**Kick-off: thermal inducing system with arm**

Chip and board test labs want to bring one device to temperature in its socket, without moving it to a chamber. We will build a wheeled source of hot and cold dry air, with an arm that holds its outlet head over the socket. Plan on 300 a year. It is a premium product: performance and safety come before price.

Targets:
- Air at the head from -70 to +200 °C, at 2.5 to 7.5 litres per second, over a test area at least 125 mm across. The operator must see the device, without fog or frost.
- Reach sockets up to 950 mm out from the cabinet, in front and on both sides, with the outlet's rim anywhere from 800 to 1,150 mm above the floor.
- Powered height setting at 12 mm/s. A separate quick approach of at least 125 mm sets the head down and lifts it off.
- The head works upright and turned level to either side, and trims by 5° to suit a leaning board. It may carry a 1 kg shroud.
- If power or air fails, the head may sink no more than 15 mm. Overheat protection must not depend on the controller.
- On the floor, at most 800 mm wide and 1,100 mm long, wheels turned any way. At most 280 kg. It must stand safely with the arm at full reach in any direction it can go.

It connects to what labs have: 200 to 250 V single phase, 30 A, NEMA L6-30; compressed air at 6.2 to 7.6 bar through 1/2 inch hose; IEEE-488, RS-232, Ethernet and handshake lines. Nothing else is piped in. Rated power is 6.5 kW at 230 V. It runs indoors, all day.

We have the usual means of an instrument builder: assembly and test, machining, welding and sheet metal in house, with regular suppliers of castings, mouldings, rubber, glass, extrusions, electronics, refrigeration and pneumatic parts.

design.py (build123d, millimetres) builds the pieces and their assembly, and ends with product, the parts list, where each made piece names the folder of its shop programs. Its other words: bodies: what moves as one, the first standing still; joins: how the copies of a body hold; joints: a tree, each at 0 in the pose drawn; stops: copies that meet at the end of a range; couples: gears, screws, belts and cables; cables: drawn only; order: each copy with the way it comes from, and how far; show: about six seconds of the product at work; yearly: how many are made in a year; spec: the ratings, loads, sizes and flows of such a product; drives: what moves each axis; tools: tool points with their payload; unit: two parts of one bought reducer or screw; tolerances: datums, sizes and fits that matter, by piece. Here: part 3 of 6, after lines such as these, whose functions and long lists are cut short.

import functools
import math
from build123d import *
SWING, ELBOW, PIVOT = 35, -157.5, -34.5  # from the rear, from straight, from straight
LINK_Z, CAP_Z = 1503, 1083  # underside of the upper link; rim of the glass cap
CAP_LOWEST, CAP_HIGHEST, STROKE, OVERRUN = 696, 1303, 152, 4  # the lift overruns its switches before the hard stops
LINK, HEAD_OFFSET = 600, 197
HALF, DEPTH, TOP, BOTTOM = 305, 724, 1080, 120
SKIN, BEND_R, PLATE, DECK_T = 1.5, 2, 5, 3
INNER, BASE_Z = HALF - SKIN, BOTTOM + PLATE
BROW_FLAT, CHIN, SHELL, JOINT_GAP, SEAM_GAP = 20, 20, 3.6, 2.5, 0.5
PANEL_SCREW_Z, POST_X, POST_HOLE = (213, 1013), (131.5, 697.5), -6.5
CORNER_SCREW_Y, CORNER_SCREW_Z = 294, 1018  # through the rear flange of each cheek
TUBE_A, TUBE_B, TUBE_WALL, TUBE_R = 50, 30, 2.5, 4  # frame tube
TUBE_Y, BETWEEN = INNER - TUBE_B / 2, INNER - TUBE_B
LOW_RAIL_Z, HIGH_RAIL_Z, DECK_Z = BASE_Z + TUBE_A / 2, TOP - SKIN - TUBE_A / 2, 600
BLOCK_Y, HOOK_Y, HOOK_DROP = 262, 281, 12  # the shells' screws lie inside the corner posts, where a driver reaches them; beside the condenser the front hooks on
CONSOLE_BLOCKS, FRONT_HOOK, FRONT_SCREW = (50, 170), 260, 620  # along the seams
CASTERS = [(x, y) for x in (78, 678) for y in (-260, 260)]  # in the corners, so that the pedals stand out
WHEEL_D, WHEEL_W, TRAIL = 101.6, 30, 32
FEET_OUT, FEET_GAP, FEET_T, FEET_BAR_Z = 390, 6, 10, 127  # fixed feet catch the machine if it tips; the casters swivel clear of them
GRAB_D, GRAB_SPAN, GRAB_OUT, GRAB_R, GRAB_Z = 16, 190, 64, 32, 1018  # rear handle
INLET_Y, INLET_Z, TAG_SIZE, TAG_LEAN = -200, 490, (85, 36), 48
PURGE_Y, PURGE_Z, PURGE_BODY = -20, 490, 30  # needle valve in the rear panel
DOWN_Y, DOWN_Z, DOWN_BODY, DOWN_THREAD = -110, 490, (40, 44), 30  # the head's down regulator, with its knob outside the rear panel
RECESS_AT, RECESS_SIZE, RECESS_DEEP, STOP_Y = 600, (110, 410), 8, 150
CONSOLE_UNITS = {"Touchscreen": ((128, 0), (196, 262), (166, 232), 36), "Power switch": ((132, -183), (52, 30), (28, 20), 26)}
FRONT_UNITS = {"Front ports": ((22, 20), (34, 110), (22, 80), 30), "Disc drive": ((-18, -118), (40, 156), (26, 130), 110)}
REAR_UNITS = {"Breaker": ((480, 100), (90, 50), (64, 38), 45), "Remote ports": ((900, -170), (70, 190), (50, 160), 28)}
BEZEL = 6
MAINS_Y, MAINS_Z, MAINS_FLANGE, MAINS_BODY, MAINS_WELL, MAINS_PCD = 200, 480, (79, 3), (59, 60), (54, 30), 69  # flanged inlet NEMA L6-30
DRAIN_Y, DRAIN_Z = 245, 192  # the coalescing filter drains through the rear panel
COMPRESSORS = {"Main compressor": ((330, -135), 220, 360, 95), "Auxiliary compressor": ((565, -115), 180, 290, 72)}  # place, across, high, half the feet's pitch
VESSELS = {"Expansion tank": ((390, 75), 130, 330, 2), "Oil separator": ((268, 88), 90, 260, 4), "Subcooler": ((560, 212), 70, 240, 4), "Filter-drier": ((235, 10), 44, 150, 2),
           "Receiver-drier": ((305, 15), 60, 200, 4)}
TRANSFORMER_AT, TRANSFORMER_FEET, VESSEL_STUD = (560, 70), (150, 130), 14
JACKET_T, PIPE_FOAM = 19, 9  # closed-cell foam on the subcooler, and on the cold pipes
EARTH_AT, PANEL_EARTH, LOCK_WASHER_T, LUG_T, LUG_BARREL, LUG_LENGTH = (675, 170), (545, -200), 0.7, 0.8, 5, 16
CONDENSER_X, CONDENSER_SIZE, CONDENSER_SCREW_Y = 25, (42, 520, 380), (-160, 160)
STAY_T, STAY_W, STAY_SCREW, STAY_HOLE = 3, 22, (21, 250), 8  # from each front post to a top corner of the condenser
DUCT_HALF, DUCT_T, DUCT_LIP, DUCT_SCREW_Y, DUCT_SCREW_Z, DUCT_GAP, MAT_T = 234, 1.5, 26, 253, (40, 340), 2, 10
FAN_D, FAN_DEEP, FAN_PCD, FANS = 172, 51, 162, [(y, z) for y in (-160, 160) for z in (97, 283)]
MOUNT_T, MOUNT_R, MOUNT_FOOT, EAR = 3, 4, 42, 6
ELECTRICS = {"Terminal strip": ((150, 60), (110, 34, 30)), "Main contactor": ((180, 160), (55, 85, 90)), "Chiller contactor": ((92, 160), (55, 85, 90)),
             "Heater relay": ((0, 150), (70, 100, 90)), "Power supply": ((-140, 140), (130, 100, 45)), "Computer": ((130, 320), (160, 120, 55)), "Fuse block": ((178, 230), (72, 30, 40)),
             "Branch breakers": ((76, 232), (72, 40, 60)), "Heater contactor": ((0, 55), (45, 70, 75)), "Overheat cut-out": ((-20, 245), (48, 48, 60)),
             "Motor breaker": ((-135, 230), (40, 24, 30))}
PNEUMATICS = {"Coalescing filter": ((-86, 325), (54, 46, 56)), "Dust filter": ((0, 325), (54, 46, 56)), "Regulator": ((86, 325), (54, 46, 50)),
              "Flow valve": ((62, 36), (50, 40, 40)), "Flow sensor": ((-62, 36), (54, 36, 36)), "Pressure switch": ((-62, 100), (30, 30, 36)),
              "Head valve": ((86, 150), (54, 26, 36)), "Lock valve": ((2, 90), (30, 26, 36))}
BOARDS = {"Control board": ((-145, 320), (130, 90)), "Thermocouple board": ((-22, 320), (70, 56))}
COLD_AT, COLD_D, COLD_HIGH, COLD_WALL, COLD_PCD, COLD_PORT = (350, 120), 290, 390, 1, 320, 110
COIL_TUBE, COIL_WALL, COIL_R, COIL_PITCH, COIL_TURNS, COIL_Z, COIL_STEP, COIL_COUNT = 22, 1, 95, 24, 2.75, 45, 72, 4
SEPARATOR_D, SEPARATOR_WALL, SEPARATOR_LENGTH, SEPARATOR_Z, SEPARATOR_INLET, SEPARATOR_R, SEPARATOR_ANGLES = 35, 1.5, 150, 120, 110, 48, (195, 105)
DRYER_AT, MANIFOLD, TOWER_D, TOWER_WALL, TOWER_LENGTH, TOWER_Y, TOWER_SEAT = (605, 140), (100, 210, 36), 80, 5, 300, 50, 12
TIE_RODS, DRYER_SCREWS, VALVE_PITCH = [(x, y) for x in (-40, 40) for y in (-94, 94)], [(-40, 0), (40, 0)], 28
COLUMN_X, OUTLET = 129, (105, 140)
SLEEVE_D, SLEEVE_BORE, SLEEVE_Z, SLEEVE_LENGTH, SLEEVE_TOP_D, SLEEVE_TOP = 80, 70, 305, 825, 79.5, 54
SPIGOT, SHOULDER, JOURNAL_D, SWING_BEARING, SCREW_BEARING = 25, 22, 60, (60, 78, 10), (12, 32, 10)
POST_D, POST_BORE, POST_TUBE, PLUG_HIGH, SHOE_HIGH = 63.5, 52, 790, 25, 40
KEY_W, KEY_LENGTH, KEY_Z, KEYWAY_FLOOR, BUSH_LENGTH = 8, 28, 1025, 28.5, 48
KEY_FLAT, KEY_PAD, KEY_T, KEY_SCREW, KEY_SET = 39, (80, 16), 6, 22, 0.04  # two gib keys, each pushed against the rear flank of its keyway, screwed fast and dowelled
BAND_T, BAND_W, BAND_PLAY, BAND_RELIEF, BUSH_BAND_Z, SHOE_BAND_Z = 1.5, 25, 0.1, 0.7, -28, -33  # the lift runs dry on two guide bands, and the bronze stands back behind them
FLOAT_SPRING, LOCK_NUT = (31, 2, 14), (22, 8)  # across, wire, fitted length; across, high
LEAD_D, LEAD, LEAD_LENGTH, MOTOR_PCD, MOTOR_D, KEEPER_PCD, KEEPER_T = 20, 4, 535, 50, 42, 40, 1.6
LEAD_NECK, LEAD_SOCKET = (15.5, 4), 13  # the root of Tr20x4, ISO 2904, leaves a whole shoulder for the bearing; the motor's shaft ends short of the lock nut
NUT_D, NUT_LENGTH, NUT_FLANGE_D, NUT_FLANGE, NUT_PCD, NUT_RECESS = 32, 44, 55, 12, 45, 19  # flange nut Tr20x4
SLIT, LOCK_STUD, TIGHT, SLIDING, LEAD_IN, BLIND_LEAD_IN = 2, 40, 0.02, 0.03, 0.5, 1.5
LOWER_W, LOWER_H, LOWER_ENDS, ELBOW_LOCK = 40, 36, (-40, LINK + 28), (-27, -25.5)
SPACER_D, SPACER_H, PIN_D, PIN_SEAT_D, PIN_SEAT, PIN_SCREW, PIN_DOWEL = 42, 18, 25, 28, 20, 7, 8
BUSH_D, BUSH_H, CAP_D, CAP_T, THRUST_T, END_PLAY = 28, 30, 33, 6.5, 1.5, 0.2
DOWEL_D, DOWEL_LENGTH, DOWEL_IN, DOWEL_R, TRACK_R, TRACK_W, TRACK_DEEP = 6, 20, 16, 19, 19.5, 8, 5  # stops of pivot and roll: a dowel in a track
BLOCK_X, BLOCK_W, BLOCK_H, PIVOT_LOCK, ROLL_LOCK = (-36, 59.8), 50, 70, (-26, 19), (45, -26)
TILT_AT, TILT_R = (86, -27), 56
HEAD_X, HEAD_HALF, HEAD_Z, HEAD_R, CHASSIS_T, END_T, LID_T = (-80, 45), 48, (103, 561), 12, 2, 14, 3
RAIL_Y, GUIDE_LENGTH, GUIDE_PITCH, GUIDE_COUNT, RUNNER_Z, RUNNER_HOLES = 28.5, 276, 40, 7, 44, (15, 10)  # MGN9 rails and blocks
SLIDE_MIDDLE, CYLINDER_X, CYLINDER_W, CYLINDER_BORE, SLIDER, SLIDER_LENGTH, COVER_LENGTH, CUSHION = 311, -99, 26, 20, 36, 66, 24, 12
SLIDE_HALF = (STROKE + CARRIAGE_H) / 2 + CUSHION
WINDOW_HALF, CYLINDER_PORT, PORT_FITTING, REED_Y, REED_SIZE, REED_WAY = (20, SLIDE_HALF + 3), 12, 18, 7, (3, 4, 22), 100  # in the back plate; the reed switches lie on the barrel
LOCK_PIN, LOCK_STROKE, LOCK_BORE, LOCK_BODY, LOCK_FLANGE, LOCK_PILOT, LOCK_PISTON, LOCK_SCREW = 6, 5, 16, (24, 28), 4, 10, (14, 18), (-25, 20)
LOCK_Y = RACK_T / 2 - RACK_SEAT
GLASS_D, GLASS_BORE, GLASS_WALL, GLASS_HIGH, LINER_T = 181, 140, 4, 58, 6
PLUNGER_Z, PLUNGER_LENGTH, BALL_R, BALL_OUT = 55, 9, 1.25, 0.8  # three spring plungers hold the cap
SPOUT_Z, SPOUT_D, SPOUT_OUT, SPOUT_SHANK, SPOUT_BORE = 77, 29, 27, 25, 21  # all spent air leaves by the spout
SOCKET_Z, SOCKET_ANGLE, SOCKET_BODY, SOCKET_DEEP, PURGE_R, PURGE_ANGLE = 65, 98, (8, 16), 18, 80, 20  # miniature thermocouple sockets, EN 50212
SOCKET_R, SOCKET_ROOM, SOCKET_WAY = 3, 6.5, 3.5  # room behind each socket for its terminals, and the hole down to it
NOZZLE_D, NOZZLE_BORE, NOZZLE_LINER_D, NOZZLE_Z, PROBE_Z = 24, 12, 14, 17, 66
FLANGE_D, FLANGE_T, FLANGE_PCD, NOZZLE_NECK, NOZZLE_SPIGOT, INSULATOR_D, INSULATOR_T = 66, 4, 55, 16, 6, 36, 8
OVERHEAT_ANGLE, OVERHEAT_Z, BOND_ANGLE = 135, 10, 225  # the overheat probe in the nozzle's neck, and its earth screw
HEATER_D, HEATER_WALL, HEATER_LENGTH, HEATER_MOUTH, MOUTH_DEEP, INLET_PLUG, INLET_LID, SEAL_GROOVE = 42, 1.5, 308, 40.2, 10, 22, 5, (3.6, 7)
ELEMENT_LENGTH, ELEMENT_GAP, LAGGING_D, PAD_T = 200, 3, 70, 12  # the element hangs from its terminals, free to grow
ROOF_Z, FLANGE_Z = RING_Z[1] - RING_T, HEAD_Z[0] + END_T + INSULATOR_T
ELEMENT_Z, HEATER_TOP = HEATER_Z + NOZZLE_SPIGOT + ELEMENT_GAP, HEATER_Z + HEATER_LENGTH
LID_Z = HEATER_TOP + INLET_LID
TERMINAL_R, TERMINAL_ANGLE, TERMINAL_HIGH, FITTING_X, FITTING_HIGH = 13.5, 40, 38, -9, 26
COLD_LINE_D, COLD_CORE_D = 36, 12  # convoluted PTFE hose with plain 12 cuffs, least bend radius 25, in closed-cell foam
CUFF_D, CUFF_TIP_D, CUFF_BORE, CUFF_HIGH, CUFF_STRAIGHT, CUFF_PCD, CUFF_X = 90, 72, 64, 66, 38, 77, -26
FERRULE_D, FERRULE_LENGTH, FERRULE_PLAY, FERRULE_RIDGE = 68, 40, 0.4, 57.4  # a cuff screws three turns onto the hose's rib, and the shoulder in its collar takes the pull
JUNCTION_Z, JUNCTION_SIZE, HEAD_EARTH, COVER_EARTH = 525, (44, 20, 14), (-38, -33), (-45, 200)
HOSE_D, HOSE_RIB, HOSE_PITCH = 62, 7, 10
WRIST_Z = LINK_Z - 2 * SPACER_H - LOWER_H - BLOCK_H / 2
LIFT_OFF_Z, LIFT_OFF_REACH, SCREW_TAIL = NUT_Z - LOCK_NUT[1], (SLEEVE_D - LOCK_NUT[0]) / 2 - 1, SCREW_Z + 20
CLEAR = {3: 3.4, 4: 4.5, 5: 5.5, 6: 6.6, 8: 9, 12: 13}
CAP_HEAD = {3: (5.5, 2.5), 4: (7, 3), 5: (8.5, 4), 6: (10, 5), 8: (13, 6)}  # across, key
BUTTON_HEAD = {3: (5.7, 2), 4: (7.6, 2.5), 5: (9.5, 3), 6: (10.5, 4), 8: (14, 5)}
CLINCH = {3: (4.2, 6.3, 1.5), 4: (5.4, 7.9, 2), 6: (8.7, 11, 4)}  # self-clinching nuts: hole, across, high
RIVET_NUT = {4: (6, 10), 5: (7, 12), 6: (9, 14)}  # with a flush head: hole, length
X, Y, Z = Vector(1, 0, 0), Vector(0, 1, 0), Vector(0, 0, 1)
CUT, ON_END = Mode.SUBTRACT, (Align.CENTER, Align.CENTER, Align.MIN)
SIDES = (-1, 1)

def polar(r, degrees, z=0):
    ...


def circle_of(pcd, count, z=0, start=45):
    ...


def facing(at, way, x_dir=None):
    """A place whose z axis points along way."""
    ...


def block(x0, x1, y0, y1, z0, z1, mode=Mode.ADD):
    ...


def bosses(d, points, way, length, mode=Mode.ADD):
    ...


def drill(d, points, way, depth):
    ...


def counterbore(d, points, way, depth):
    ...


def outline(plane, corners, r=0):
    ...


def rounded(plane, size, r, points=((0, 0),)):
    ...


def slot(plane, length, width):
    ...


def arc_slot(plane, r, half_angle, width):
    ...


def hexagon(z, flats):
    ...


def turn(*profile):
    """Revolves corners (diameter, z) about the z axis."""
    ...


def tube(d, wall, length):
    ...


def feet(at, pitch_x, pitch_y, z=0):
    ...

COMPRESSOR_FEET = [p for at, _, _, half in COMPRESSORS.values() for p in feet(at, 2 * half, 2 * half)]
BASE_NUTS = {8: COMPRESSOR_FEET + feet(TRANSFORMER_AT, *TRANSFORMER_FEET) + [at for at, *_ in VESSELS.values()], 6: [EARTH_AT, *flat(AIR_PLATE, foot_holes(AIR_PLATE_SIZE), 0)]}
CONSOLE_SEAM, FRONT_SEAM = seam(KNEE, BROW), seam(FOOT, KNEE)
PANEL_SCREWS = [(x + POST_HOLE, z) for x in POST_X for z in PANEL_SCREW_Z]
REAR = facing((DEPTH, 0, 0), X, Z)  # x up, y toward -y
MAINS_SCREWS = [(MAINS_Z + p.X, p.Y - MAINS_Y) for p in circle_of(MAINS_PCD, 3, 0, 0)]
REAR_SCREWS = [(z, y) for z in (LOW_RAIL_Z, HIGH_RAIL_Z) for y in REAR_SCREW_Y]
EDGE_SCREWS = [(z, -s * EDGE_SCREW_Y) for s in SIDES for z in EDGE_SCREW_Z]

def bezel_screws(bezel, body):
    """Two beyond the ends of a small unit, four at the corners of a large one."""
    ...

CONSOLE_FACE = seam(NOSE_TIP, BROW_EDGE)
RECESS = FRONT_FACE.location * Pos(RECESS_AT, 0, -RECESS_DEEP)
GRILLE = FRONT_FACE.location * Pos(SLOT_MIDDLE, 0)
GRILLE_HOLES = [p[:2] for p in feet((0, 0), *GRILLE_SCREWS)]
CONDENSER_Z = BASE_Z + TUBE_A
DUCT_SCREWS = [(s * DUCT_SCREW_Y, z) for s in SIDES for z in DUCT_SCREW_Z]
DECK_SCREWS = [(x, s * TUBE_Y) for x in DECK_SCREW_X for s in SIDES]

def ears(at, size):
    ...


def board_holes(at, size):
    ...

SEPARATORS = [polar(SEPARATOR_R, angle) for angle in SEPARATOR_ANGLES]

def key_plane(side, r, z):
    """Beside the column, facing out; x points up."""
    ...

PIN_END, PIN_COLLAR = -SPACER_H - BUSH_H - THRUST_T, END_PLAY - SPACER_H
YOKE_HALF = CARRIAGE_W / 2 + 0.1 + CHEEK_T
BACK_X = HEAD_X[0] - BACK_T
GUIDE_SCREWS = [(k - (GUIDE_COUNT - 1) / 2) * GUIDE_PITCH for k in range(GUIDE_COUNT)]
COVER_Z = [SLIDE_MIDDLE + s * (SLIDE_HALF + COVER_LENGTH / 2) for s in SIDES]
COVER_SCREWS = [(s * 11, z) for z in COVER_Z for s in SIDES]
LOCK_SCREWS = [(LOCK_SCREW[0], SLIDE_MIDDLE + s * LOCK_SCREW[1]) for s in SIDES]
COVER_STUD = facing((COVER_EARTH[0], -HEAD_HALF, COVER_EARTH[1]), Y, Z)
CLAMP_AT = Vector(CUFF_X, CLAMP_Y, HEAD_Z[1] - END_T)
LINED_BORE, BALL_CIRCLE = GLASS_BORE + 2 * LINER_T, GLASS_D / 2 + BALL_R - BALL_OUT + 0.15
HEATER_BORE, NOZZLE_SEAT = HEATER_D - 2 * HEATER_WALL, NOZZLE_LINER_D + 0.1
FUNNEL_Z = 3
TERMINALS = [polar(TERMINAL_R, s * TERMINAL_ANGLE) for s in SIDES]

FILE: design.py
# ======== Bought parts

@functools.cache
def make_screw(standard, d, length):
    with BuildPart() as screw:
        shank = [(0, -length), (0.8 * d, -length), (d, 0.1 * d - length)]
        if standard == "ISO4762":
            (head, key), high = CAP_HEAD[d], d
            turn(*shank, (d, 0), (head, 0), (head, 0.9 * d), (head - 0.2 * d, d), (0, d))
        elif standard == "ISO7380":
            (head, key), high = BUTTON_HEAD[d], 0.55 * d
            turn(*shank, (d, 0), (head, 0), (head, 0.15 * high), (0.8 * head, 0.65 * high), (0.45 * head, high), (0, high))
        elif standard == "ISO10642":
            key, high = BUTTON_HEAD[d][1], 0
            turn(*shank, (d, -0.62 * d), (2.24 * d, 0), (0, 0))
        elif standard == "TAPPING":
            key, high = 0.6 * d, 0.8 * d
            turn((0, -length), (0.2 * d, -length), (d, 0.8 * d - length), (d, 0), (1.9 * d, 0), (1.9 * d, high / 2), (1.2 * d, high), (0, high))
        else:
            key, high = d / 2, 0
            turn(*shank, (d, 0), (0, 0))
        if standard != "ROD":
            extrude(hexagon(high, key), -0.45 * d, mode=CUT)
    return screw.part


def make_nut(d, flats, high):
    with BuildPart() as nut:
        extrude(hexagon(0, flats), high)
        drill(d, [(0, 0)], Z, high)
    return nut.part


def make_clinch_nut(d):
    hole, across, high = CLINCH[d]
    with BuildPart() as nut:
        turn((d, -0.9), (hole, -0.9), (hole, 0), (across, 0), (across, high), (d, high))
    return nut.part


def make_stud(d, length):
    """Self-clinching; its head lies flush in the sheet."""
    with BuildPart() as part:
        turn((0, 0), (d, 0), (d, length - 0.1 * d), (0.8 * d, length), (0, length))
    return part.part


def make_rivet_nut(d):
    """z = 0 is the tube's face."""
    hole, length = RIVET_NUT[d]
    with BuildPart() as nut:
        turn((d, -length), (hole - 0.5, -length), (hole + 0.04, 1 - length), (hole + 0.04, 0), (d + 0.6, 0), (d + 0.6, -4.5), (d, -4.5))
    return nut.part


def make_dowel(d, length):
    with BuildPart() as dowel:
        Cylinder((d + 0.012) / 2, length, align=ON_END)  # m6
        chamfer(dowel.edges().filter_by(GeomType.CIRCLE), d / 12)
    return dowel.part


def make_race(bearing, outer):
    """One ring of a ball bearing; the outer one carries the shields."""
    bore, d, wide = bearing
    part = bore + 0.3 * (d - bore)
    return tube(d, (d - part) / 2 - 0.05, wide) if outer else tube(part, (part - bore) / 2, wide)


def make_o_ring(bore, cord):
    with BuildPart() as ring:
        Torus((bore + cord) / 2, cord / 2)
    return ring.part


def make_guide_band(d):
    """Cut from strip and sprung into its groove."""
    with BuildPart() as band:
        add(tube(d, BAND_T, BAND_W - 0.2))
        block(0, d, -1, 1, 0, BAND_W, CUT)
    return band.part


def make_wrapped_bush(length):
    with BuildPart() as bush:
        add(tube(BUSH_D + 2 * TIGHT, (BUSH_D - PIN_D) / 2 + TIGHT, length))
        block(-BUSH_D, 0, -0.4, 0.4, 0, length, CUT)
    return bush.part


def make_lock_lever():
    """z = 0 bears on the work; the handle points along x."""
    with BuildPart() as lever:
        turn((0, -LOCK_STUD), (7, -LOCK_STUD), (8, 0.5 - LOCK_STUD), (8, 0), (13.5, 0), (13.5, 6), (18, 7), (18, 28), (14, 31), (0, 31))
        loft([rounded(Plane((x, 0, z), Y, X), size, 3) for x, z, size in ((4, 23, (14, 12)), (66, 40, (11, 8)))])
    return lever.part


def make_caster_stem():
    with BuildPart() as stem:
        turn((0, -14), (16, -14), (16, -6), (56, -6), (56, 0), (12, 0), (12, 20), (0, 20))
    return stem.part


def make_caster_fork():
    """z = 0 is the underside of the cabinet."""
    axle = Vector(-TRAIL, 0, WHEEL_D / 2 - BOTTOM)
    with BuildPart() as fork:
        turn((16.1, -14), (60, -14), (60, -6.1), (16.1, -6.1))
        for s in SIDES:
            side = Plane.XZ.offset(s * (WHEEL_W / 2 + 2))
            extrude(outline(side, [(22, -10), (-24, -10), (axle.X - 16, axle.Z - 10), (axle.X + 8, axle.Z - 14)], 4), 1.5, both=True)
        bosses(12, [axle - Y * 22], Y, 44)
        extrude(outline(Plane.XZ, [(-24, -10), (-24, -13), (-70, -17), (-88, -30), (-90, -28), (-71, -14)]), 14, both=True)  # brake pedal
    return fork.part


def make_caster_wheel():
    half = WHEEL_W / 2
    with BuildPart() as wheel:
        turn((12.1, -half), (30, -half), (36, -8), (72, -8), (78, -half), (WHEEL_D - 8, -half), (WHEEL_D, 5 - half), (WHEEL_D, half - 5), (WHEEL_D - 8, half),
             (78, half), (72, 8), (36, 8), (30, half), (12.1, half))
    return wheel.part


def can(d, low, top):
    """A pressure shell with domed ends."""
    with BuildSketch(Plane.XZ) as section:
        with Locations((0, low)):
            Rectangle(d / 2, top - low, align=Align.MIN)
        fillet(section.vertices().group_by(Axis.X)[-1], d / 4)
    revolve(section.sketch, Axis.Z)


def make_compressor(name):
    _, d, high, half = COMPRESSORS[name]
    with BuildPart() as compressor:
        can(d, 18, high - 25)
        bosses(d + 6, [(0, 0, 0.62 * high)], Z, 10)
        for angle in (45, 135):
            extrude(slot(Plane.XY.offset(21).rotated((0, 0, angle)), 2 * math.sqrt(2) * half + 32, 32), 4)
        bosses(30, feet((0, 0), 2 * half, 2 * half), Z, 21)  # rubber mounts
        drill(CLEAR[8], feet((0, 0), 2 * half, 2 * half), Z, 25)
        block(-35, 35, -d / 2 - 22, 0, 0.3 * high, 0.3 * high + 70)  # terminal box
        bosses(16, [(s * 30, 0, high - 30) for s in SIDES], Z, 30)  # discharge and suction
    return compressor.part


def make_vessel(name):
    _, d, high, stubs = VESSELS[name]
    low, top = (6 + JACKET_T, high - JACKET_T) if name == "Subcooler" else (6, high - 15)
    with BuildPart() as vessel:
        can(d, low, top)
        bosses(24, [(0, 0)], Z, low + 4)
        bosses(8, [(0, 0)], -Z, VESSEL_STUD)
        bosses(10, circle_of(d / 2.5, stubs, top - 5, 0), Z, high - top + 5)
    return vessel.part


def make_subcooler_jacket():
    _, d, high, _ = VESSELS["Subcooler"]
    vessel = make_vessel("Subcooler")
    with BuildPart() as jacket:
        can(d + 2 * JACKET_T, 6, high)
        add(vessel, mode=CUT)
    return jacket.part


def make_transformer():
    with BuildPart() as transformer:
        block(-88, 88, -76, 76, 0, 4)
        block(-86, 86, -40, 40, 4, 154)
        extrude(rounded(Plane.XY.offset(36), (114, 144), 24), 86)
        block(-50, 50, -20, 20, 154, 174)
        drill(CLEAR[8], feet((0, 0), *TRANSFORMER_FEET), Z, 4)
    return transformer.part


FAN_SCREWS = circle_of(FAN_PCD, 2, 0, 90)
STAY_SCREWS = [(STAY_SCREW[0], s * STAY_SCREW[1], CONDENSER_SIZE[2]) for s in SIDES]


def make_condenser():
    """Finned copper coil with its fan shroud; x = 0 is the face to the intake."""
    deep, wide, high = CONDENSER_SIZE
    with BuildPart() as condenser:
        with Locations((deep / 2 - 3, 0, high / 2)), GridLocations(0, (wide - 32) / 26, 1, 27):
            Box(deep - 6, 2, high)
        bosses(10, [(deep / 2 - 3, -wide / 2, z) for z in range(25, high, 30)], Y, wide)
        block(deep - 6, deep, -wide / 2, wide / 2, 0, high)
        block(2 - CONDENSER_X, deep, -wide / 2, wide / 2, 0, 3)
        block(0, deep, -wide / 2, wide / 2, high - 2, high)
        for s in SIDES:
            block(0, 6, s * (DUCT_HALF + 2), s * wide / 2, 0, high)
            block(0, deep, s * (STAY_SCREW[1] - 10), s * wide / 2, high - 12, high)
        drill(6, STAY_SCREWS, -Z, 12)
        drill(4, [(0, y, z) for y, z in DUCT_SCREWS], X, 6)
        drill(FAN_D - 24, [(deep, y, z) for y, z in FANS], -X, 6)
        drill(4, [(deep, y + s * FAN_PCD / 2, z) for y, z in FANS for s in SIDES], -X, 6)
        drill(CLEAR[6], [(TUBE_B / 2 - CONDENSER_X, y) for y in CONDENSER_SCREW_Y], Z, 3)
    return condenser.part


def make_fan():
    with BuildPart() as fan:
        turn((FAN_D - 24, 0), (FAN_D, 0), (FAN_D, FAN_DEEP), (FAN_D - 24, FAN_DEEP))
        bosses(70, [(0, 0, 6)], Z, FAN_DEEP - 6)
        block(-FAN_D / 2 + 6, FAN_D / 2 - 6, -4, 4, FAN_DEEP - 4, FAN_DEEP)
        with PolarLocations(50, 5), Locations(Pos(0, 0, 25) * Rot(35, 0, 0)):
            Box(40, 44, 2)
        drill(CLEAR[4], FAN_SCREWS, Z, FAN_DEEP)
    return fan.part


def eared(size):
    """The foot of a unit that two screws hold on a plate."""
    extrude(rounded(Plane.XY, (size[0] + 4 * EAR, min(size[1], 26)), 3), 3)
    drill(CLEAR[4], ears((0, 0), size), Z, 3)


def make_electrical_unit(name):
    wide, high, deep = size = ELECTRICS[name][1]
    with BuildPart() as unit:
        eared(size)
        Box(wide, high, 0.6 * deep, align=ON_END)
        if "contactor" in name:
            Box(wide, high / 2, deep, align=ON_END)
            drill(7, [(u * wide / 3, s * 0.38 * high, 0.6 * deep) for u in (-1, 0, 1) for s in SIDES], -Z, 6)
        elif name == "Heater relay":
            with GridLocations(wide / 6, 0, 6, 1), Locations((0, 0, 6)):
                Box(7, high, 0.6 * deep - 12, align=ON_END, mode=CUT)
            Box(45, 58, deep, align=ON_END)
        else:
            with GridLocations(wide / 10, 0, 10, 1):  # barriers or cooling ribs
                Box(3, high, deep, align=ON_END)
    return unit.part


def make_pneumatic_unit(name):
    wide, high, deep = size = PNEUMATICS[name][1]
    with BuildPart() as unit:
        eared(size)
        extrude(rounded(Plane.XY, (wide, high), 4), deep)
        if "filter" in name:
            bosses(46, [(0, 0, deep / 2)], -Y, 115)
            bosses(12, [(0, 0, deep / 2)], -Y, 130)
        elif name == "Regulator":
            bosses(38, [(0, 0, deep / 2)], -Y, 80)
            bosses(40, [(0, 0, deep)], Z, 16)
        elif "valve" in name:
            block(-14, 14, -(high / 2 + 36) * (name == "Head valve"), high / 2 + 36, 4, deep - 4)  # coils
        else:
            bosses(0.7 * high, [(0, 0, deep)], Z, 14)
    return unit.part


def make_junction_block():
    with BuildPart() as unit:
        eared(JUNCTION_SIZE)
        Box(*JUNCTION_SIZE, align=ON_END)
    return unit.part


def make_earth_lug(d):
    with BuildPart() as lug:
        Cylinder(d, LUG_T, align=ON_END)
        block(0, LUG_LENGTH, -LUG_BARREL / 2, LUG_BARREL / 2, 0, LUG_T)
        bosses(LUG_BARREL - 0.4, [(LUG_LENGTH, 0, LUG_BARREL / 2)], -X, 8)
        drill(d + 0.4, [(0, 0)], Z, LUG_T)
    return lug.part


def make_cable_bush():
    with BuildPart() as bush:
        turn((6, -3), (8.6, -3), (9.15, -2.4), (9.15, 0), (12, 0), (12, 1), (6, 1))
    return bush.part


def make_grommet():
    with BuildPart() as grommet:
        turn((35, -2), (46, -2), (46, 0), (40, 0), (40, DECK_T), (46, DECK_T), (46, DECK_T + 2), (35, DECK_T + 2))
    return grommet.part


def make_panel_unit(name):
    """z = 0 is the face of the panel."""
    _, bezel, body, deep = (CONSOLE_UNITS | FRONT_UNITS | REAR_UNITS)[name]
    with BuildPart() as unit:
        extrude(rounded(Plane.XY, bezel, 4), BEZEL)
        extrude(rounded(Plane.XY, body, 3), -deep)
        drill(3, bezel_screws(bezel, body), Z, BEZEL - 0.5)
        if name == "Power switch":
            extrude(outline(Plane.XZ, [(-13, 0), (13, 0), (13, BEZEL + 7), (0, BEZEL + 3), (-13, BEZEL + 3)]), 8, both=True)
        elif name == "Breaker":
            block(2, 12, -14, 14, 0, BEZEL + 14)
        elif "ports" in name:
            with Locations((0, 0, BEZEL)), GridLocations(0, body[1] / 4, 1, 4):
                Box(body[0] / 3, body[1] / 5.5, 2 * BEZEL, mode=CUT)
        else:
            extrude(rounded(Plane.XY.offset(BEZEL), [s - 10 for s in body], 1), -2, mode=CUT)
    return unit.part


def make_power_inlet():
    """z = 0 is the face of the panel; the cord's connector enters the well and twists on three curved blades."""
    floor = MAINS_FLANGE[1] - MAINS_WELL[1]
    with BuildPart() as inlet:
        bosses(MAINS_FLANGE[0], [(0, 0)], Z, MAINS_FLANGE[1])
        bosses(MAINS_BODY[0], [(0, 0)], -Z, MAINS_BODY[1])
        drill(MAINS_WELL[0], [(0, 0, floor)], Z, MAINS_WELL[1])
        for angle in (0, 120, 240):
            extrude(arc_slot(Plane.XY.offset(floor).rotated((0, 0, angle)), 12.7, 20, 1.8), 22, dir=Z)
        drill(CLEAR[4], circle_of(MAINS_PCD, 3, 0, 0), Z, MAINS_FLANGE[1])
    return inlet.part


def make_drain_union():
    with BuildPart() as union:
        add(make_sensor(12, 16, 17, 10))
        drill(4, [(0, 0, 10)], -Z, 26)
    return union.part


def make_stop_button():
    with BuildPart() as button:
        turn((0, -45), (20, -45), (20, -14), (22, -14), (22, 0), (30, 0), (30, 8), (20, 8), (20, 16), (40, 16), (40, 22), (28, 27), (0, 28))
    return button.part


def make_air_inlet():
    with BuildPart() as inlet:
        extrude(hexagon(0, 27), 14)
        bosses(20, [(0, 0)], -Z, 22)
        bosses(12, [(0, 0)], Z, 26)
        drill(9, [(0, 0, 26)], -Z, 48)
    return inlet.part


def make_purge_valve():
    """z = 0 bears on the inside of the panel; the knurled knob passes through its nut."""
    with BuildPart() as valve:
        extrude(hexagon(0, 17), -PURGE_BODY)
        turn((0, 0), (12, 0), (12, 9), (5, 9), (5, 14), (10, 14), (10, 23), (9, 24), (0, 24))
    return valve.part


def make_down_regulator():
    """z = 0 bears on the inside of the panel; its knob is pulled out to turn, and pushed in to lock."""
    side, deep = DOWN_BODY
    with BuildPart() as regulator:
        extrude(rounded(Plane.XY, (side, side), 4), -deep)
        turn((0, 0), (DOWN_THREAD, 0), (DOWN_THREAD, 10), (22, 10), (22, 13), (27, 13), (26, 36), (22, 38), (0, 38))
    return regulator.part


def make_warning_tag():
    """Its tail is stuck round the stub of the air inlet, which runs along x."""
    card = Plane((0, 0, -36), Rot(0, TAG_LEAN, 0).x_axis.direction, -Y)
    with BuildPart() as tag:
        extrude(rounded(card, TAG_SIZE, 5, [(TAG_SIZE[0] / 2 - 8, 0)]), 0.4, both=True)
        block(-4, 4, -0.4, 0.4, -36, 0)
        bosses(13, [(-4, 0, 0)], X, 8)
        drill(12.1, [(-4, 0, 0)], X, 8)
    return tag.part


def make_dryer_valve():
    """3/2 solenoid valve with its exhaust muffler; z = 0 lies on the manifold, y points up."""
    with BuildPart() as valve:
        block(-20, 20, -11, 11, 0, 24)
        block(-9, 9, 0, 50, 2, 22)
        bosses(14, [(0, 0, 24)], Z, 26)
        drill(CLEAR[4], [(s * VALVE_PITCH / 2, 0) for s in SIDES], Z, 24)
    return valve.part


def make_shuttle_valve():
    with BuildPart() as valve:
        block(-TOWER_Y - 20, TOWER_Y + 20, -11, 11, 0, 24)
        bosses(16, [(0, 0, 24)], Z, 12)
        drill(CLEAR[4], [(s * TOWER_Y + v * VALVE_PITCH / 2, 0) for s in SIDES for v in SIDES], Z, 24)
    return valve.part


def make_desiccant():
    with BuildPart() as cartridge:
        Cylinder(TOWER_D / 2 - TOWER_WALL - 0.2, TOWER_LENGTH, align=ON_END)
    return cartridge.part


def make_lift_motor():
    """Planetary gear motor; z = 0 is the face of its flange."""
    with BuildPart() as motor:
        turn((8.1, 2), (27.9, 2), (27.9, 0), (JOURNAL_D + 5, 0), (JOURNAL_D + 5, -6), (MOTOR_D, -6), (MOTOR_D, -46), (MOTOR_D - 2, -46), (MOTOR_D - 2, -48),
             (MOTOR_D, -48), (MOTOR_D, -118), (0, -118), (0, -20), (8.1, -20))
        drill(CLEAR[4], circle_of(MOTOR_PCD, 4), -Z, 6)
    return motor.part


def make_motor_shaft():
    with BuildPart() as shaft:
        bosses(8, [(0, 0, -19.9)], Z, 43)
        block(3, 5, -4, 4, 8, 26, CUT)
    return shaft.part


def make_lead_screw():
    """z = 0 stands on its bearing; the motor's shaft slides in its end."""
    (neck, long), journal = LEAD_NECK, SCREW_BEARING[0]
    with BuildPart() as screw:
        turn((0, -SCREW_TAIL), (journal, -SCREW_TAIL), (journal, 0), (neck, 0), (neck, long), (LEAD_D, long + 2), (LEAD_D, LEAD_LENGTH - 2), (LEAD_D - 4, LEAD_LENGTH), (0, LEAD_LENGTH))
        drill(8.04, [(0, 0, -SCREW_TAIL)], Z, LEAD_SOCKET)
        block(3.02, 4.5, -3, 3, -SCREW_TAIL, LEAD_SOCKET - SCREW_TAIL)
    return screw.part


def make_lock_nut():
    with BuildPart() as nut:
        add(tube(LOCK_NUT[0], (LOCK_NUT[0] - 12) / 2, LOCK_NUT[1]))
        drill(2.5, circle_of(17, 4, LOCK_NUT[1]), -Z, 4)  # for a pin spanner
    return nut.part


def make_lead_nut():
    with BuildPart() as nut:
        bore, top = LEAD_D + 0.1, NUT_LENGTH - NUT_FLANGE
        turn((bore, -NUT_FLANGE), (NUT_FLANGE_D, -NUT_FLANGE), (NUT_FLANGE_D, 0), (NUT_D, 0), (NUT_D, top), (bore, top))
        drill(7, circle_of(NUT_PCD, 6, 0, 30), -Z, NUT_FLANGE)
    return nut.part


def make_sensor(d, inside, flats, outside):
    """A threaded sensor or fitting; z = 0 is the face that it is screwed into."""
    with BuildPart() as sensor:
        bosses(d, [(0, 0)], -Z, inside)
        extrude(hexagon(0, flats), 4)
        bosses(flats - 1, [(0, 0)], Z, outside)
    return sensor.part


def make_probe(d):
    """Screwed into the side of a part of this diameter, it reaches the axis."""
    with BuildPart() as probe:
        add(make_sensor(5, 4.5, 8, 12))
        bosses(1.5, [(0, 0)], -Z, d / 2)
    return probe.part

def make_guide_rail():
    """MGN9; z = 0 lies on the plate, x runs along it."""
    with BuildPart() as rail:
        block(-GUIDE_LENGTH / 2, GUIDE_LENGTH / 2, -4.5, 4.5, 0, 6.5)
        for s in SIDES:
            block(-GUIDE_LENGTH / 2, GUIDE_LENGTH / 2, s * 3.7, s * 4.5, 3.5, 5, CUT)
        holes = range(int(GUIDE_SCREWS[0]), int(GUIDE_SCREWS[-1]) + 1, GUIDE_PITCH // 2)  # every second one takes a screw
        drill(3.5, [(x, 0) for x in holes], Z, 6.5)
        drill(6, [(x, 0, 3) for x in holes], Z, 3.5)
    return rail.part


def make_guide_block():
    with BuildPart() as runner:
        block(-14.5, 14.5, -10, 10, 2, 10)
        block(-14.5, 14.5, -4.55, 4.55, 2, 6.55, CUT)
        for s in SIDES:
            block(-14.5, 14.5, s * 3.75, s * 4.55, 3.55, 4.95)
        drill(3, feet((0, 0), *RUNNER_HOLES[::-1], 10), -Z, 3.5)
    return runner.part


CYLINDER_PORTS = [(BACK_X - CYLINDER_X, 0, z - SLIDE_MIDDLE) for z in COVER_Z]


def make_cylinder_barrel():
    """Slotted rodless cylinder along z, with a cushion, a reed switch and a mounting cover at each end; x = 0 is its axis. The ports are in the covers' seats."""
    seat = BACK_X - CYLINDER_X
    with BuildPart() as barrel:
        extrude(rounded(Plane.XY, (CYLINDER_W, CYLINDER_W), 3), SLIDE_HALF - CUSHION, both=True)
        drill(CYLINDER_BORE, [(0, 0, CUSHION - SLIDE_HALF)], Z, 2 * (SLIDE_HALF - CUSHION))
        block(-CYLINDER_W / 2, 0, -3.05, 3.05, CUSHION - SLIDE_HALF, SLIDE_HALF - CUSHION, CUT)
        for s in SIDES:
            bosses(SLIDER - 4, [(0, 0, s * (SLIDE_HALF - 1))], -s * Z, CUSHION - 1)
            block(-17, seat, -SLIDER / 2, SLIDER / 2, s * (SLIDE_HALF - 2), s * (SLIDE_HALF + COVER_LENGTH))
            with Locations((CYLINDER_W / 2 + REED_SIZE[0] / 2, REED_Y, s * STROKE / 2)):
                Box(*REED_SIZE)
        drill(5, CYLINDER_PORTS, -X, 6)
        counterbore(4, [(-17, y, z - SLIDE_MIDDLE) for y, z in COVER_SCREWS], X, 17 + seat)
    return barrel.part


def make_cylinder_slider():
    """Its tang reaches through the slot to the piston, so the head can't break away."""
    half = CYLINDER_W / 2 + 0.05
    with BuildPart() as slider:
        extrude(rounded(Plane.YZ.offset(-20), (SLIDER, SLIDER_LENGTH), 4.5), 26)
        block(-half, half, -half, half, -SLIDER_LENGTH, SLIDER_LENGTH, CUT)
        block(-half, 0, -3, 3, -20, 20)
        Cylinder(CYLINDER_BORE / 2 - 0.05, SLIDER_LENGTH)
    return slider.part


def make_lock_cylinder():
    """z = 0 lies on the spine, x points up; the spring behind its piston is left out"""
    side, long = LOCK_BODY
    holes = [(z - SLIDE_MIDDLE, LOCK_Y - y) for y, z in LOCK_SCREWS]
    with BuildPart() as cylinder:
        extrude(rounded(Plane.XY, (2 * LOCK_SCREW[1] + 12, side + 2), 3, [(0, 1)]), LOCK_FLANGE)
        extrude(rounded(Plane.XY, (side, side), 3), long)
        bosses(LOCK_PILOT, [(0, 0)], -Z, CHASSIS_T)
        drill(LOCK_PIN + 0.05, [(0, 0, -CHASSIS_T)], Z, long / 2)
        drill(LOCK_BORE + 0.1, [(0, 0, LOCK_PISTON[0] - LOCK_STROKE)], Z, LOCK_PISTON[1] - LOCK_PISTON[0] + LOCK_STROKE)
        drill(CLEAR[4], holes, Z, LOCK_FLANGE)
    return cylinder.part


def make_lock_pin():
    low, top = LOCK_PISTON
    with BuildPart() as pin:
        turn((0, -CHASSIS_T), (LOCK_PIN - 1, -CHASSIS_T), (LOCK_PIN, 0.5 - CHASSIS_T), (LOCK_PIN, low), (LOCK_BORE, low), (LOCK_BORE, top), (0, top))
    return pin.part


def make_hose_cuff():
    """Three turns of a ridge lie between the turns of the hose's rib."""
    bore, start = HOSE_D + FERRULE_PLAY, HOSE_PITCH / 2
    with BuildPart() as cuff:
        add(tube(FERRULE_D, (FERRULE_D - bore) / 2, FERRULE_LENGTH))
        ridge = outline(Plane.XZ, [(d / 2, start + z) for d, z in ((bore + 1, -2.2), (bore + 1, 2.2), (FERRULE_RIDGE, 1), (FERRULE_RIDGE, -1))])
        sweep(ridge, Edge.make_helix(HOSE_PITCH, FERRULE_LENGTH - HOSE_PITCH, bore / 2, (0, 0, start)), is_frenet=True)
    return cuff.part


def make_heater_element():
    """An open coil on a mica cross, in a mica sleeve, with a ferrule for each terminal; the coil is left out"""
    d = HEATER_BORE - 0.6
    with BuildPart() as element:
        add(tube(d, 0.5, ELEMENT_LENGTH))
        for angle in (0, 90):
            with Locations(Rot(0, 0, angle)):
                Box(d - 0.6, 0.8, ELEMENT_LENGTH, align=ON_END)
        for p in TERMINALS:
            bosses(4.5, [p + Z * ELEMENT_LENGTH], -Z, 12)
            block(p.X - 2, p.X + 2, 0, p.Y, ELEMENT_LENGTH - 12, ELEMENT_LENGTH - 11)
        drill(3, [p + Z * ELEMENT_LENGTH for p in TERMINALS], -Z, 8)
    return element.part


def make_heater_terminal():
    """z = 0 is the face that it is screwed into."""
    low, skirt = ELEMENT_Z + ELEMENT_LENGTH - 8 - LID_Z, -INLET_LID - INLET_PLUG - 10
    with BuildPart() as pin:
        turn((0, low), (3, low), (3, skirt), (4.8, skirt), (4.8, -7), (6, -7), (6, 0), (7, 0), (7, TERMINAL_HIGH - 6), (3, TERMINAL_HIGH - 6), (3, TERMINAL_HIGH), (0, TERMINAL_HIGH))
        extrude(hexagon(0, 8), 4)
    return pin.part


def make_air_fitting():
    with BuildPart() as fitting:
        add(make_sensor(12, 9, 17, FITTING_HIGH))
        extrude(hexagon(FITTING_HIGH, 17), -12)
        drill(COLD_CORE_D - 2.5, [(0, 0, -9)], Z, FITTING_HIGH + 9)
        drill(COLD_CORE_D, [(0, 0, FITTING_HIGH)], -Z, 16)
    return fitting.part


def make_nozzle_liner():
    """Keeps the nozzle's steel from slowing the air's changes of temperature; the air probe pins it."""
    with BuildPart() as liner:
        add(tube(NOZZLE_LINER_D, (NOZZLE_LINER_D - NOZZLE_BORE) / 2, FLANGE_Z + FUNNEL_Z - NOZZLE_Z))
        drill(1.6, [(0, 0, PROBE_Z - NOZZLE_Z)], -X, NOZZLE_D)
    return liner.part


def make_wall_liner():
    """A strip laid round the ring's bore; it stands just over the inner glass wall, and the purge leaves between them."""
    with BuildPart() as liner:
        add(tube(LINED_BORE, LINER_T, ROOF_Z - GLASS_HIGH))
        block(-LINED_BORE, 0, -SPOUT_SHANK / 2, SPOUT_SHANK / 2, 0, ROOF_Z, CUT)
    return liner.part


def make_glass_cap():
    """Two glass walls, sealed together at the rim; dry air is fed between them and leaves over the inner one."""
    inner, outer = GLASS_BORE + 2 * GLASS_WALL, GLASS_D - 2 * GLASS_WALL
    with BuildPart() as cap:
        turn((GLASS_BORE, 0), (GLASS_D, 0), (GLASS_D, GLASS_HIGH - 1), (GLASS_D - 2, GLASS_HIGH), (outer, GLASS_HIGH), (outer, 6), (inner, 6), (inner, GLASS_HIGH - 1), (GLASS_BORE, GLASS_HIGH - 1))
        with Locations((0, 0, PLUNGER_Z)):
            Torus(BALL_CIRCLE, BALL_R + 0.02, mode=CUT)  # for the plungers' balls
    return cap.part


def make_plunger():
    """z = 0 is the middle of its ball."""
    with BuildPart() as plunger:
        Sphere(BALL_R)
        bosses(4, [(0, 0, BALL_OUT - BALL_R)], Z, PLUNGER_LENGTH)
        extrude(hexagon(BALL_OUT - BALL_R + PLUNGER_LENGTH, 2), -2, mode=CUT)
    return plunger.part


def make_sensor_socket():
    """x points up; the plug's two flat pins lie edge to edge, 7.9 apart."""
    with BuildPart() as socket:
        extrude(rounded(Plane.XY, (15, SOCKET_BODY[1] + 1), 1.5), 2)
        extrude(rounded(Plane.XY, SOCKET_BODY, SOCKET_R), -SOCKET_DEEP)
        for s, wide in zip(SIDES, (3.3, 2.5)):
            block(-0.45, 0.45, s * 3.95 - wide / 2, s * 3.95 + wide / 2, -11, 2, CUT)
    return socket.part


def make_keypad():
    with BuildPart() as keypad:
        extrude(rounded(Plane.XY, (82, 44), 3), 0.8)
        for s in SIDES:
            extrude(outline(Plane.XY, [(s * 6, -15), (s * 6, 15), (s * 34, 0)], 2), 1.6, dir=Z)
    return keypad.part


# ======== Where the copies stand, body by body

HERE = Location()
COLUMN = Pos(COLUMN_X, 0, 0)
SLEEVE = COLUMN * Rot(0, 0, SWING)
UPPER = SLEEVE * Pos(0, 0, LINK_Z)
ELBOW_PIN = UPPER * Pos(LINK, 0, 0)
LOWER = ELBOW_PIN * Pos(0, 0, -SPACER_H) * Rot(0, 0, ELBOW)
PIVOT_PIN = LOWER * Pos(LINK, 0, -LOWER_H)
WRIST = PIVOT_PIN * Pos(0, 0, -SPACER_H - BLOCK_H / 2) * Rot(0, 0, PIVOT)
HEAD = WRIST * Pos(HEAD_OFFSET, 0, CAP_Z - WRIST_Z)
SLEEVE_END, SHOE = SLEEVE * Pos(0, 0, SLEEVE_Z), UPPER * Pos(0, 0, -PLUG_HIGH - POST_TUBE)
COLD, DRYER = Pos(*COLD_AT, DECK_Z + DECK_T + SKIN), Pos(*DRYER_AT, DECK_Z + DECK_T)
CONDENSER = Pos(CONDENSER_X, 0, CONDENSER_Z)
FLIP = Rot(180, 0, 0)
TOWER_Z = MANIFOLD[2] - TOWER_SEAT
DRYER_TOP = 2 * TOWER_Z + TOWER_LENGTH
PANEL_UNITS = {name: (face * Pos(at[0], side * at[1]), *sizes) for face, side, units in ((CONSOLE_FACE.location, 1, CONSOLE_UNITS), (RECESS, 1, FRONT_UNITS), (REAR, -1, REAR_UNITS))
               for name, (at, *sizes) in units.items()}


def hanging(*points):
    """Points (body, place) of a line that hangs in a smooth curve."""
    at = [Vector(p) for _, p in points]
    return [[body, at[k], ((at[min(k + 1, len(at) - 1)] - at[k]).normalized() if k + 1 < len(at) else Vector()) + ((at[k] - at[k - 1]).normalized() if k else Vector())]
            for k, (body, _) in enumerate(points)]


OUTLET_AT, HEAD_COLLAR = Pos(*OUTLET, TOP) * Rot(0, 0, 180), HEAD * Pos(CUFF_X, 0, HEAD_Z[1] + LID_T)
HOSE_STRAIGHT = (FERRULE_LENGTH, CUFF_HIGH - 4)  # in each collar
HOSE_END_Z = TOP - SKIN - PLATE - 1  # it reaches through the bridge, and keeps its lines off that edge
# From the outlet the hose loops forward, crosses over the post, hangs in a U, and runs through the strap to the head: it winds round nothing
HOSE_RUNS = {
    "cabinet": [(*OUTLET, HOSE_END_Z), *[(*OUTLET, TOP + z) for z in HOSE_STRAIGHT], (96, 139, 1176), (56, 135, 1212), (-16, 129, 1245), (-74, 117, 1297), (-98, 104, 1382)],
    "upper arm": [(-87, 85, 1466), (-40, 63, 1539), (35, 39, 1586), (120, 18, 1602), (179, 0, 1592), (226, -6, 1548), (274, 22, 1485), (290, 35, 1414), (295, 38, 1318),
                  (301, 38, 1223), (331, 37, 1152), (386, 46, 1129)],
    "lower arm": [(441, 61, 1155), (472, 88, 1224), (476, 110, 1304), (469, 133, 1371), (438, 155, 1445), (444, 149, 1504), (463, 107, 1528),
                  (439, 49, 1520), (322, -48, 1516), (224, -73, 1501)],
    "head": [(140, -88, 1520), (89, -91, 1576), (68, -84, 1642), (64, -96, 1702), (80, -128, 1750), (110, -178, 1763), (134, -216, 1741),
             *[(HEAD_COLLAR * Pos(0, 0, z)).position for z in (*HOSE_STRAIGHT[::-1], 5)]],
}
HOSE = hanging(*[(body, p) for body, run in HOSE_RUNS.items() for p in run])
LAY_R = 23  # the wires and tubes lie round the cold line


def hose_rib():
    """The wire-stiffened rib that winds round the hose, by quarter turns."""
    points, side, gone = [], X, 0
    for (body, a, u), (after, b, v) in zip(HOSE, HOSE[1:]):
        handle = (b - a).length / 3
        span = Edge.make_bezier(a, a + u.normalized() * handle, b - v.normalized() * handle, b)
        while gone < span.length:
            share = gone / span.length
            way = span % share
            side = way.cross(side).normalized()
            points.append([body if share < 0.5 else after, span @ share + side * (HOSE_D - HOSE_RIB) / 2, way.cross(side) + way * HOSE_PITCH / (math.pi * HOSE_D)])
            gone += HOSE_PITCH / 4
        gone -= span.length
    return points


RIB = hose_rib()


def screwed_on(collar):
    """The place of the cuff in a collar, turned to suit the rib."""
    near = min((at for _, at, _ in RIB), key=lambda at: (at - (collar * Pos(0, 0, FERRULE_LENGTH / 2)).position).length)
    p = (collar.inverse() * Pos(near)).position
    return collar * Rot(0, 0, math.degrees(math.atan2(p.Y, p.X)) - 360 * p.Z / HOSE_PITCH)


def on_top(place, points, z):
    return [place * Pos(p[0], p[1], z) for p in map(tuple, points)]


def from_below(place, points, z):
    return [at * FLIP for at in on_top(place, points, z)]


def from_behind(place, x, points):
    """Screws that go in toward +x, at points y, z."""
    return [place * facing((x, y, z), -X) for y, z in points]


def unit_screws(units, wall):
    return [at for name in units for at in from_below(PANEL_UNITS[name][0], bezel_screws(*PANEL_UNITS[name][1:3]), -wall)]


def shell_blocks(plane, places):
    return [plane.location * Pos(u, s * BLOCK_Y) * Rot(0, 0, 90 - 90 * s) for u in places for s in SIDES]


def pin_parts(joint, pin, top):
    """The pin of the elbow or the head pivot with what is fast to it."""
    return {f"{joint} pin": [pin], f"{joint} pin screw": on_top(pin, [(s * PIN_SCREW, 0) for s in SIDES], top - 7),
            f"{joint} pin dowel": [pin * Pos(0, PIN_DOWEL, PIN_SEAT - 0.5 - DOWEL_LENGTH / 2)],
            f"{joint} thrust washer": [pin * Pos(0, 0, PIN_END)], f"{joint} cap": from_below(pin, [(0, 0)], PIN_END), f"{joint} cap screw": from_below(pin, [(0, 0)], PIN_END - CAP_T)}


KEY_SEATS = [SLEEVE * key_plane(s, KEY_FLAT, KEY_Z).location for s in SIDES]
KEYS = [Pos(polar(-KEY_SET, SWING)) * at for at in KEY_SEATS]
FAN_PLACES = [CONDENSER * facing((CONDENSER_SIZE[0], y, z), X, Z) for y, z in FANS]
DRYER_VALVES = [DRYER * facing((-MANIFOLD[0] / 2, s * TOWER_Y, 13), -X, -Y) for s in SIDES]
SHUTTLE = DRYER * facing((-MANIFOLD[0] / 2, 0, DRYER_TOP - 13), -X, -Y)
STANDOFFS = [p for at, size in BOARDS.values() for p in board_holes(at, size)]
TOWERS = [(0, s * TOWER_Y) for s in SIDES]
COILS = [COLD * Pos(0, 0, COIL_Z + k * COIL_STEP) for k in range(COIL_COUNT)]
SEPARATOR_PLACES = [COLD * Pos(p + Z * SEPARATOR_Z) * Rot(0, 0, 90 * k) for k, p in enumerate(SEPARATORS)]
EARTH_POINTS = [Pos(*EARTH_AT, BASE_Z) * Rot(0, 0, 90), REAR * Pos(*PANEL_EARTH, -SKIN) * FLIP * Rot(0, 0, -90)]
HEAD_EARTH_POINT = HEAD * Pos(*HEAD_EARTH, HEAD_Z[0] + END_T) * Rot(0, 0, 130)
NOZZLE = HEAD * Pos(0, 0, FLANGE_Z)
BOND_POINT = NOZZLE * Pos(polar(FLANGE_PCD / 2, BOND_ANGLE, FLANGE_T)) * Rot(0, 0, BOND_ANGLE - 70)
RAILS = [HEAD * facing((BACK_X, s * RAIL_Y, SLIDE_MIDDLE), -X, Z) for s in SIDES]
JUNCTION = HEAD * facing((HEAD_X[0] + CHASSIS_T, 0, JUNCTION_Z), X, Y)
LOCK = HEAD * facing((HEAD_X[0] + CHASSIS_T, LOCK_Y, SLIDE_MIDDLE), X, Z)
CLAMP, COVER_EARTH_POINT = HEAD * Pos(CLAMP_AT), HEAD * COVER_STUD * Pos(0, 0, SKIN)
CHEEK_SIDES = [WRIST * facing((TILT_AT[0], s * YOKE_HALF, TILT_AT[1]), s * Y, Z) for s in SIDES]

PLACES = {
    "cabinet": {
        "Base plate": [Pos(0, 0, BOTTOM)],
        "Corner post": [Pos(x, s * TUBE_Y, BASE_Z) for x in POST_X for s in SIDES],
        "Side rail": [facing((POST_X[0] + TUBE_A / 2, s * TUBE_Y, z), X, Z) for z in (LOW_RAIL_Z, HIGH_RAIL_Z) for s in SIDES],
        "Deck rail": [facing((POST_X[0] + TUBE_A / 2, s * TUBE_Y, DECK_Z - TUBE_A / 2), X, Z) for s in SIDES],
        "Rear rail": [facing((DEPTH - SKIN - TUBE_B / 2, -BETWEEN, z), Y, Z) for z in (LOW_RAIL_Z, HIGH_RAIL_Z)],
        "Front rail": [facing((TUBE_B / 2, -INNER, LOW_RAIL_Z), Y, Z)],
        "Front foot bar": [facing((-TUBE_A / 2, FEET_T - FEET_OUT, FEET_BAR_Z), Y, X)],
        "Front foot": [facing((-TUBE_A / 2, s * (FEET_OUT - FEET_T), (FEET_GAP + FEET_BAR_Z + TUBE_B / 2) / 2), s * Y, X) for s in SIDES],
        "Rear foot": [facing((DEPTH - SKIN - FEET_T / 2, s * HALF, BOTTOM), s * X, s * Y) for s in SIDES],
        "Bridge": [Pos(0, 0, TOP - SKIN - PLATE)],
        "Condenser stay": [CONDENSER * Pos(STAY_SCREWS[0]) * Pos(0, 0, STAY_T) * FLIP, CONDENSER * Pos(STAY_SCREWS[1])],
        "Corner nut": [facing((DEPTH - SKIN, s * CORNER_SCREW_Y, CORNER_SCREW_Z), X) for s in SIDES],
        "Corner screw": [facing((DEPTH, s * CORNER_SCREW_Y, CORNER_SCREW_Z), X) for s in SIDES],
        "Right cheek": [Pos(0, -HALF, 0)],
        "Left cheek": [Pos(0, HALF, 0)],
        "Top sheet": [Pos(0, 0, TOP - SKIN)],
        "Side panel": [facing((0, y, 0), -Y, X) for y in (-INNER, HALF)],
        "Post nut": [facing((x, s * INNER, z), s * Y) for s in SIDES for x, z in PANEL_SCREWS],
        "Rear rail nut": on_top(REAR, REAR_SCREWS, -SKIN),
        "Rear post nut": on_top(REAR, EDGE_SCREWS, -SKIN),
        "Deck rail nut": on_top(HERE, DECK_SCREWS, DECK_Z),
        "Front rail nut": on_top(HERE, [(TUBE_B / 2, y) for y in CONDENSER_SCREW_Y], CONDENSER_Z),
        "Large weld nut": from_below(HERE, BASE_NUTS[8], BOTTOM),
        "Small weld nut": from_below(HERE, BASE_NUTS[6], BOTTOM),
        "Side panel screw": [facing((x, s * HALF, z), s * Y) for s in SIDES for x, z in PANEL_SCREWS],
        "Rear panel": [REAR],
        "Rear panel screw": on_top(REAR, REAR_SCREWS, 0),
        "Rear edge screw": on_top(REAR, EDGE_SCREWS, 0),
        "Rear handle": [REAR * Pos(GRAB_Z, 0)],
        "Handle plate": [REAR * Pos(GRAB_Z, 0, -SKIN) * FLIP],
        "Rear handle screw": from_below(REAR, [(GRAB_Z, s * GRAB_SPAN / 2) for s in SIDES], -SKIN - PLATE),
        "Rear unit screw": unit_screws(REAR_UNITS, SKIN),
        "Air inlet": [REAR * Pos(INLET_Z, -INLET_Y)],
        "Air inlet nut": from_below(REAR, [(INLET_Z, -INLET_Y)], -SKIN),
        "Purge valve": [REAR * Pos(PURGE_Z, -PURGE_Y, -SKIN)],
        "Purge valve nut": [REAR * Pos(PURGE_Z, -PURGE_Y)],
        "Down regulator": [REAR * Pos(DOWN_Z, -DOWN_Y, -SKIN)],
        "Down regulator nut": [REAR * Pos(DOWN_Z, -DOWN_Y)],
        "Drain union": [REAR * Pos(DRAIN_Z, -DRAIN_Y)],
        "Drain union nut": from_below(REAR, [(DRAIN_Z, -DRAIN_Y)], -SKIN),
        "Power inlet": [REAR * Pos(MAINS_Z, -MAINS_Y)],
        "Power inlet screw": on_top(REAR, MAINS_SCREWS, MAINS_FLANGE[1]),
        "Power inlet nut": [REAR * Pos(*p, -SKIN) * Rot(0, 0, 30) * FLIP for p in MAINS_SCREWS],
        "Warning tag": [Pos(DEPTH + 19, INLET_Y, INLET_Z)],
        "Console": [CONSOLE_SEAM.location],
        "Console block": shell_blocks(CONSOLE_SEAM, CONSOLE_BLOCKS),
        "Console unit screw": unit_screws(CONSOLE_UNITS, SHELL),
        "Lower front": [FRONT_SEAM.location],
        "Front block": shell_blocks(FRONT_SEAM, (FRONT_HOOK, FRONT_SCREW)),
        "Hook screw": [at * Pos(0, HOOK_Y - BLOCK_Y, -SKIN) * FLIP for at in shell_blocks(FRONT_SEAM, [FRONT_HOOK])],
        "Front unit screw": unit_screws(FRONT_UNITS, SHELL),
        "Shell screw": [at * Pos(0, 0, -SKIN) * FLIP for at in shell_blocks(CONSOLE_SEAM, CONSOLE_BLOCKS) + shell_blocks(FRONT_SEAM, [FRONT_SCREW])],
        "Grille nut": on_top(GRILLE, GRILLE_HOLES, 0),
        "Intake grille": [GRILLE],
        "Dust filter mat": [GRILLE],
        "Grille screw": on_top(GRILLE, GRILLE_HOLES, SKIN),
        "Emergency stop button": [RECESS * Pos(0, STOP_Y)],
        "Stop button nut": from_below(RECESS, [(0, STOP_Y)], -SHELL),
        **{name: [unit[0]] for name, unit in PANEL_UNITS.items()},
        "Caster stem": on_top(HERE, CASTERS, BOTTOM),
        "Caster nut": on_top(HERE, CASTERS, BASE_Z),
        **{name: [Pos(*unit[0], BASE_Z)] for name, unit in (COMPRESSORS | VESSELS).items()},
        "Subcooler jacket": [Pos(*VESSELS["Subcooler"][0], BASE_Z)],
        "Compressor screw": on_top(HERE, COMPRESSOR_FEET, BASE_Z + 25),
        "Earth lock washer": EARTH_POINTS,
        "Earth lug": [at * Pos(0, 0, LOCK_WASHER_T) for at in EARTH_POINTS],
        "Earth screw": [EARTH_POINTS[0] * Pos(0, 0, LOCK_WASHER_T + LUG_T)],
        "Earth stud": [REAR * Pos(*PANEL_EARTH)],
        "Earth nut": [EARTH_POINTS[1] * Pos(0, 0, LOCK_WASHER_T + LUG_T)],
        "Transformer": [Pos(*TRANSFORMER_AT, BASE_Z)],
        "Transformer screw": on_top(HERE, feet(TRANSFORMER_AT, *TRANSFORMER_FEET), BASE_Z + 4),
        "Condenser": [CONDENSER],
        "Condenser screw": on_top(CONDENSER, [(TUBE_B / 2 - CONDENSER_X, y) for y in CONDENSER_SCREW_Y], 3),
        "Stay washer": on_top(CONDENSER, STAY_SCREWS, CONDENSER_SIZE[2] + STAY_T),
        "Stay screw": on_top(CONDENSER, STAY_SCREWS, CONDENSER_SIZE[2] + STAY_T + 1.6),
        "Intake duct": [CONDENSER],
